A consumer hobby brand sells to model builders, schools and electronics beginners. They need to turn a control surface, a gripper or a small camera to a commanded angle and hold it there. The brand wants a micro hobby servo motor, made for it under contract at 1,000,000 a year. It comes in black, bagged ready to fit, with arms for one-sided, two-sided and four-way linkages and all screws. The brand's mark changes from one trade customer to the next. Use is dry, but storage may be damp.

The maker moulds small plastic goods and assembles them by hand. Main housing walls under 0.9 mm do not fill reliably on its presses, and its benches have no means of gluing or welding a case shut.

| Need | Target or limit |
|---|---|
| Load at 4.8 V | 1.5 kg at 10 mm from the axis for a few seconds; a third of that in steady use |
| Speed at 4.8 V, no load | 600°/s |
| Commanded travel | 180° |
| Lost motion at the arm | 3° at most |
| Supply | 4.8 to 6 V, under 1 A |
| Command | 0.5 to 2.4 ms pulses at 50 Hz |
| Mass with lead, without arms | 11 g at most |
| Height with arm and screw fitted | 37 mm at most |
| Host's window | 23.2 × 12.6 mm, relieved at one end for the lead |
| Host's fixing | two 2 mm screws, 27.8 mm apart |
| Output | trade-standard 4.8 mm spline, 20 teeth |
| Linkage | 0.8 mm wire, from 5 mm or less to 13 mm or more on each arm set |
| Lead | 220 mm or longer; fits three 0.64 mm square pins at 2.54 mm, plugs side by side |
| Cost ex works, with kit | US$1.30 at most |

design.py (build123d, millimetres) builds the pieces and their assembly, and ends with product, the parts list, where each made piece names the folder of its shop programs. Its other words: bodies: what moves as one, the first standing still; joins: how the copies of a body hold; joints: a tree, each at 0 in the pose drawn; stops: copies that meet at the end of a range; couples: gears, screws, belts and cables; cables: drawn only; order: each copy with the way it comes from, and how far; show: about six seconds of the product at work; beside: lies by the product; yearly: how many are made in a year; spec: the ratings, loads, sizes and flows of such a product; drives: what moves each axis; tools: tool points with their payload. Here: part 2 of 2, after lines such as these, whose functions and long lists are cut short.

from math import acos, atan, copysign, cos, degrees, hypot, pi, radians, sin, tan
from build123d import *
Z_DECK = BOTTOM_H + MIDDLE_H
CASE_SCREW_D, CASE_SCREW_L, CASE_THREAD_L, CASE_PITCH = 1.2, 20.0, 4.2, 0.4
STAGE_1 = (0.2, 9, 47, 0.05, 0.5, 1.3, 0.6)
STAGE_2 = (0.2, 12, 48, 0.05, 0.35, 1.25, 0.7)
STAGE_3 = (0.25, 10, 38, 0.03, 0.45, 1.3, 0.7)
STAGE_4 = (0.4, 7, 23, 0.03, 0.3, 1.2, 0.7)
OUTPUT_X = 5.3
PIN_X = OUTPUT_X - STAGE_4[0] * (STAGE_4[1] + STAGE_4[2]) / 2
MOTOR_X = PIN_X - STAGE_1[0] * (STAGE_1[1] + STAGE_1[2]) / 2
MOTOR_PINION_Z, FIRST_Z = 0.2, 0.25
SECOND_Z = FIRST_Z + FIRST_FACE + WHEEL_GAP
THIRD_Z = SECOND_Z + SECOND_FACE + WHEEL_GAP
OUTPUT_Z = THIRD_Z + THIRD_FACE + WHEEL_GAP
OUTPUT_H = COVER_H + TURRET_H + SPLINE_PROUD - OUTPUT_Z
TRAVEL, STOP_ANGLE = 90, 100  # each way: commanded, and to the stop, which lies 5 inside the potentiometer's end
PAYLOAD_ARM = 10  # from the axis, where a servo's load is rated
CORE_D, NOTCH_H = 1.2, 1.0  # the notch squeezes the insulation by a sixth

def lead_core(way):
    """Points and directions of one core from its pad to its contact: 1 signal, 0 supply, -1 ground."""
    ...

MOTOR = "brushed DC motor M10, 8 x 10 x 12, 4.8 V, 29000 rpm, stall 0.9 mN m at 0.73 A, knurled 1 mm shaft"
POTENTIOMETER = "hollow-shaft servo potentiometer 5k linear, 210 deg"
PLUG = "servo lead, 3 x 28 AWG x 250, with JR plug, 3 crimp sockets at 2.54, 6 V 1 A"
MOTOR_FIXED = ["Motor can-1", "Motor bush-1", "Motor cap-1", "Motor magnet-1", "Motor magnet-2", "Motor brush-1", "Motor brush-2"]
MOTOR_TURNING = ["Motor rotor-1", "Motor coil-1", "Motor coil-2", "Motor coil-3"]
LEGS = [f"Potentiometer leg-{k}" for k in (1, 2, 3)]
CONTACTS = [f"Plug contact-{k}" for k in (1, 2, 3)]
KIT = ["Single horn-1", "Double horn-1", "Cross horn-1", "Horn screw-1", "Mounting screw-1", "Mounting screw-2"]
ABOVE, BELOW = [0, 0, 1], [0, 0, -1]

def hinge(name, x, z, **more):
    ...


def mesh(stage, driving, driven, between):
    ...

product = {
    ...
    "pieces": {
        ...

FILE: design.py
        "Case screw": {"bought": "pan head tapping screw 1.2 x 20, cross recess", "material": "steel", "finish": "nickel", "grams": 0.14,
                       "threads": [{"male": True, "d": CASE_SCREW_D, "pitch": -CASE_PITCH, "from": [0, 0, CASE_THREAD_L - CASE_SCREW_L], "to": [0, 0, -CASE_SCREW_L]}]},
        "Horn screw": {"bought": "flanged tapping screw 2 x 5, cross recess", "material": "steel", "finish": "nickel", "grams": 0.14},
        "Mounting screw": {"bought": "flanged tapping screw 2 x 8, cross recess", "material": "steel", "finish": "nickel", "grams": 0.18},
        "Motor can": {"bought": MOTOR, "material": "steel", "finish": "nickel", "grams": 1.4},
        "Motor bush": {"bought": MOTOR, "material": "sintered bronze", "finish": "brass", "grams": 0.12},
        "Motor cap": {"bought": MOTOR, "material": "PA6", "finish": "black plastic", "grams": 0.1},
        "Motor magnet": {"bought": MOTOR, "material": "ferrite", "finish": "dark grey", "grams": 0.27},
        "Motor brush": {"bought": MOTOR, "material": "phosphor bronze", "finish": "tin", "grams": 0.01},
        "Motor rotor": {"bought": MOTOR, "material": "steel", "finish": "steel", "grams": 0.62},
        "Motor coil": {"bought": MOTOR, "material": "copper", "finish": "copper", "grams": 0.09},
        "Potentiometer housing": {"bought": POTENTIOMETER, "material": "PA6", "finish": "#8fd65a plastic", "grams": 0.25},
        "Potentiometer rotor": {"bought": POTENTIOMETER, "material": "acetal (POM)", "finish": "black plastic", "grams": 0.1},
        "Potentiometer leg": {"bought": POTENTIOMETER, "material": "brass C260", "finish": "tin", "grams": 0.013},
        "Plug housing": {"bought": PLUG, "material": "PA6", "finish": "black plastic", "grams": 0.14},
        "Plug contact": {"bought": PLUG, "material": "phosphor bronze", "finish": "tin", "grams": 0.07},
    },
    "bodies": {
        "case": ["Middle case-1"],
        "output": ["Output gear-1", "Sensor shaft-1", "Potentiometer rotor-1"],
        "third gear": ["Third gear-1"],
        "second gear": ["Second gear-1"],
        "first gear": ["First gear-1"],
        "motor": MOTOR_TURNING + ["Motor pinion-1"],
    },
    "joins": [
        ["Motor pinion-1", "Motor rotor-1", "press"],  # on the knurl
        ["Output gear-1", "Sensor shaft-1", "press"],  # on the upper flat
        ["Potentiometer rotor-1", "Sensor shaft-1", "press"],  # on the lower flat
        ["Gear pin-1", "Middle case-1", "press"],
        ["Gear pin-1", "Top cover-1", "press"],
        ["Motor bush-1", "Middle case-1", "press"],
        ["Potentiometer housing-1", "Middle case-1", "snap"],
        *[[lead, "Board-1", "solder"] for lead in LEGS + ["Motor brush-1", "Motor brush-2"]],
        ["Label-1", "Middle case-1", "glue"],
        ["Label-1", "Bottom cover-1", "glue"],
    ],
    "joints": [
        hinge("output", OUTPUT_X, OUTPUT_Z, range=[-TRAVEL, TRAVEL]),
        hinge("third gear", PIN_X, THIRD_Z),
        hinge("second gear", OUTPUT_X, SECOND_Z),
        hinge("first gear", PIN_X, FIRST_Z),
        hinge("motor", MOTOR_X, MOTOR_PINION_Z),
    ],
    "stops": [{"joint": "output", "at": side * STOP_ANGLE, "between": ["Output gear-1", "Top cover-1"]} for side in (-1, 1)],
    "couples": [
        mesh(STAGE_4, "third gear", "output", ["Third gear-1", "Output gear-1"]),
        mesh(STAGE_3, "second gear", "third gear", ["Second gear-1", "Third gear-1"]),
        mesh(STAGE_2, "first gear", "second gear", ["First gear-1", "Second gear-1"]),
        mesh(STAGE_1, "motor", "first gear", ["Motor pinion-1", "First gear-1"]),
    ],
    # 0.9 mN m x 261 x 0.9 a stage gives 0.15 N m at stall, a third of it in steady use; 29000 rpm / 261 is 667 deg/s without load.
    # At stall the output's teeth bend with a nominal 49 MPa, at 6 V with 61, and acetal yields at 65. There is no clutch: a blow on the horn strips them.
    "drives": [{"joint": "output", "by": ["Motor can-1", "Motor rotor-1"], "rated": 0.05, "peak": 0.15, "speed": 667, "brake": False}],
    "tools": [{"on": "Output gear-1", "at": [OUTPUT_X + PAYLOAD_ARM, 0, Z_DECK + OUTPUT_Z + OUTPUT_H], "payload_kg": 1.5}],
    # Supply: one rail from the host, 4.8 V (to 6 V), 0.73 A at stall, by plug contacts 2 (red) and 3 (brown) to pads J1.2 and J1.1; 28 AWG cores.
    # Command: 0.5 to 2.4 ms pulses at 50 Hz, by plug contact 1 (orange) to pad J1.3, through R1 to the controller U1.
    # Motor: on the 1 A H-bridge of U1, its two tags soldered into the board's slots M1.
    # Sensor: the potentiometer lies across the rail, its wiper on U1, its three legs soldered into the board at RV1.
    # There is no brake, fan, fuse or stop button: the host limits the current, and ends a stall by removing pulses or power.
    # U1 is set to bring the motor to rest ahead of each reversal, and to drop to the steady-use current after a few seconds' stall.
    "cables": [
        {"d": CORE_D, "finish": "#f5821f plastic", "through": lead_core(1)},
        {"d": CORE_D, "finish": "#c8141c plastic", "through": lead_core(0)},
        {"d": CORE_D, "finish": "#3d1c1a plastic", "through": lead_core(-1)},
    ],
    "order": [
        {"group": "motor", "steps": [
            {"put": MOTOR_FIXED + MOTOR_TURNING},
            {"put": ["Motor pinion-1"], "from": ABOVE, "travel": 5},
        ]},
        {"group": "board", "steps": [
            {"put": ["Board-1"]},
            {"put": ["Plug housing-1", *CONTACTS], "from": ABOVE, "travel": 5},  # on its lead, which is soldered to the board now
        ]},
        {"put": ["Middle case-1"]},
        # An anvil in the open case pushes the centred potentiometer home by its housing, then backs its rotor and the shaft's end.
        {"put": ["Potentiometer housing-1", "Potentiometer rotor-1", *LEGS], "from": BELOW, "travel": 14},
        {"put": ["Sensor shaft-1"], "from": ABOVE, "travel": 8},
        {"put": ["Gear pin-1"], "from": ABOVE, "travel": 5},
        {"put": ["@motor"], "from": BELOW, "travel": 18},
        {"put": ["First gear-1"], "from": ABOVE, "travel": 15},
        {"put": ["Second gear-1"], "from": ABOVE, "travel": 20},
        {"put": ["Third gear-1"], "from": ABOVE, "travel": 25},
        {"put": ["Output gear-1"], "from": ABOVE, "travel": 30},  # pressed against the anvil; the flats centre the lug between its stops
        {"put": ["Top cover-1"], "from": ABOVE, "travel": 48},  # teeth and journals are greased first
        {"put": ["@board"], "from": BELOW, "travel": 24},  # over the legs and tags, which stand out of the case, and soldered last
        {"put": ["Bottom cover-1"], "from": BELOW, "travel": 36},
        {"put": ["Case screw-1", "Case screw-2"], "from": BELOW, "travel": 58},
        {"put": ["Label-1"], "from": [0, -1, 0], "travel": 12},
        {"put": KIT, "from": ABOVE, "travel": 35},
    ],
    "beside": KIT,
    "show": [
        {"move": {"output": TRAVEL}, "seconds": 1.2},
        {"move": {"output": -TRAVEL}, "seconds": 2},
        {"move": {"output": 45}, "seconds": 1.5},
        {"move": {"output": 0}, "seconds": 1},
    ],
    "spec": {
        "grams": 9,  # the servo with its lead, without its kit
        "loads": [{"joint": "output", "newton_metres": 0.15}],  # at stall
        "volts": 4.8,
        "watts": 3.5,  # at stall, for seconds; about 1.3 in steady use
    },
}
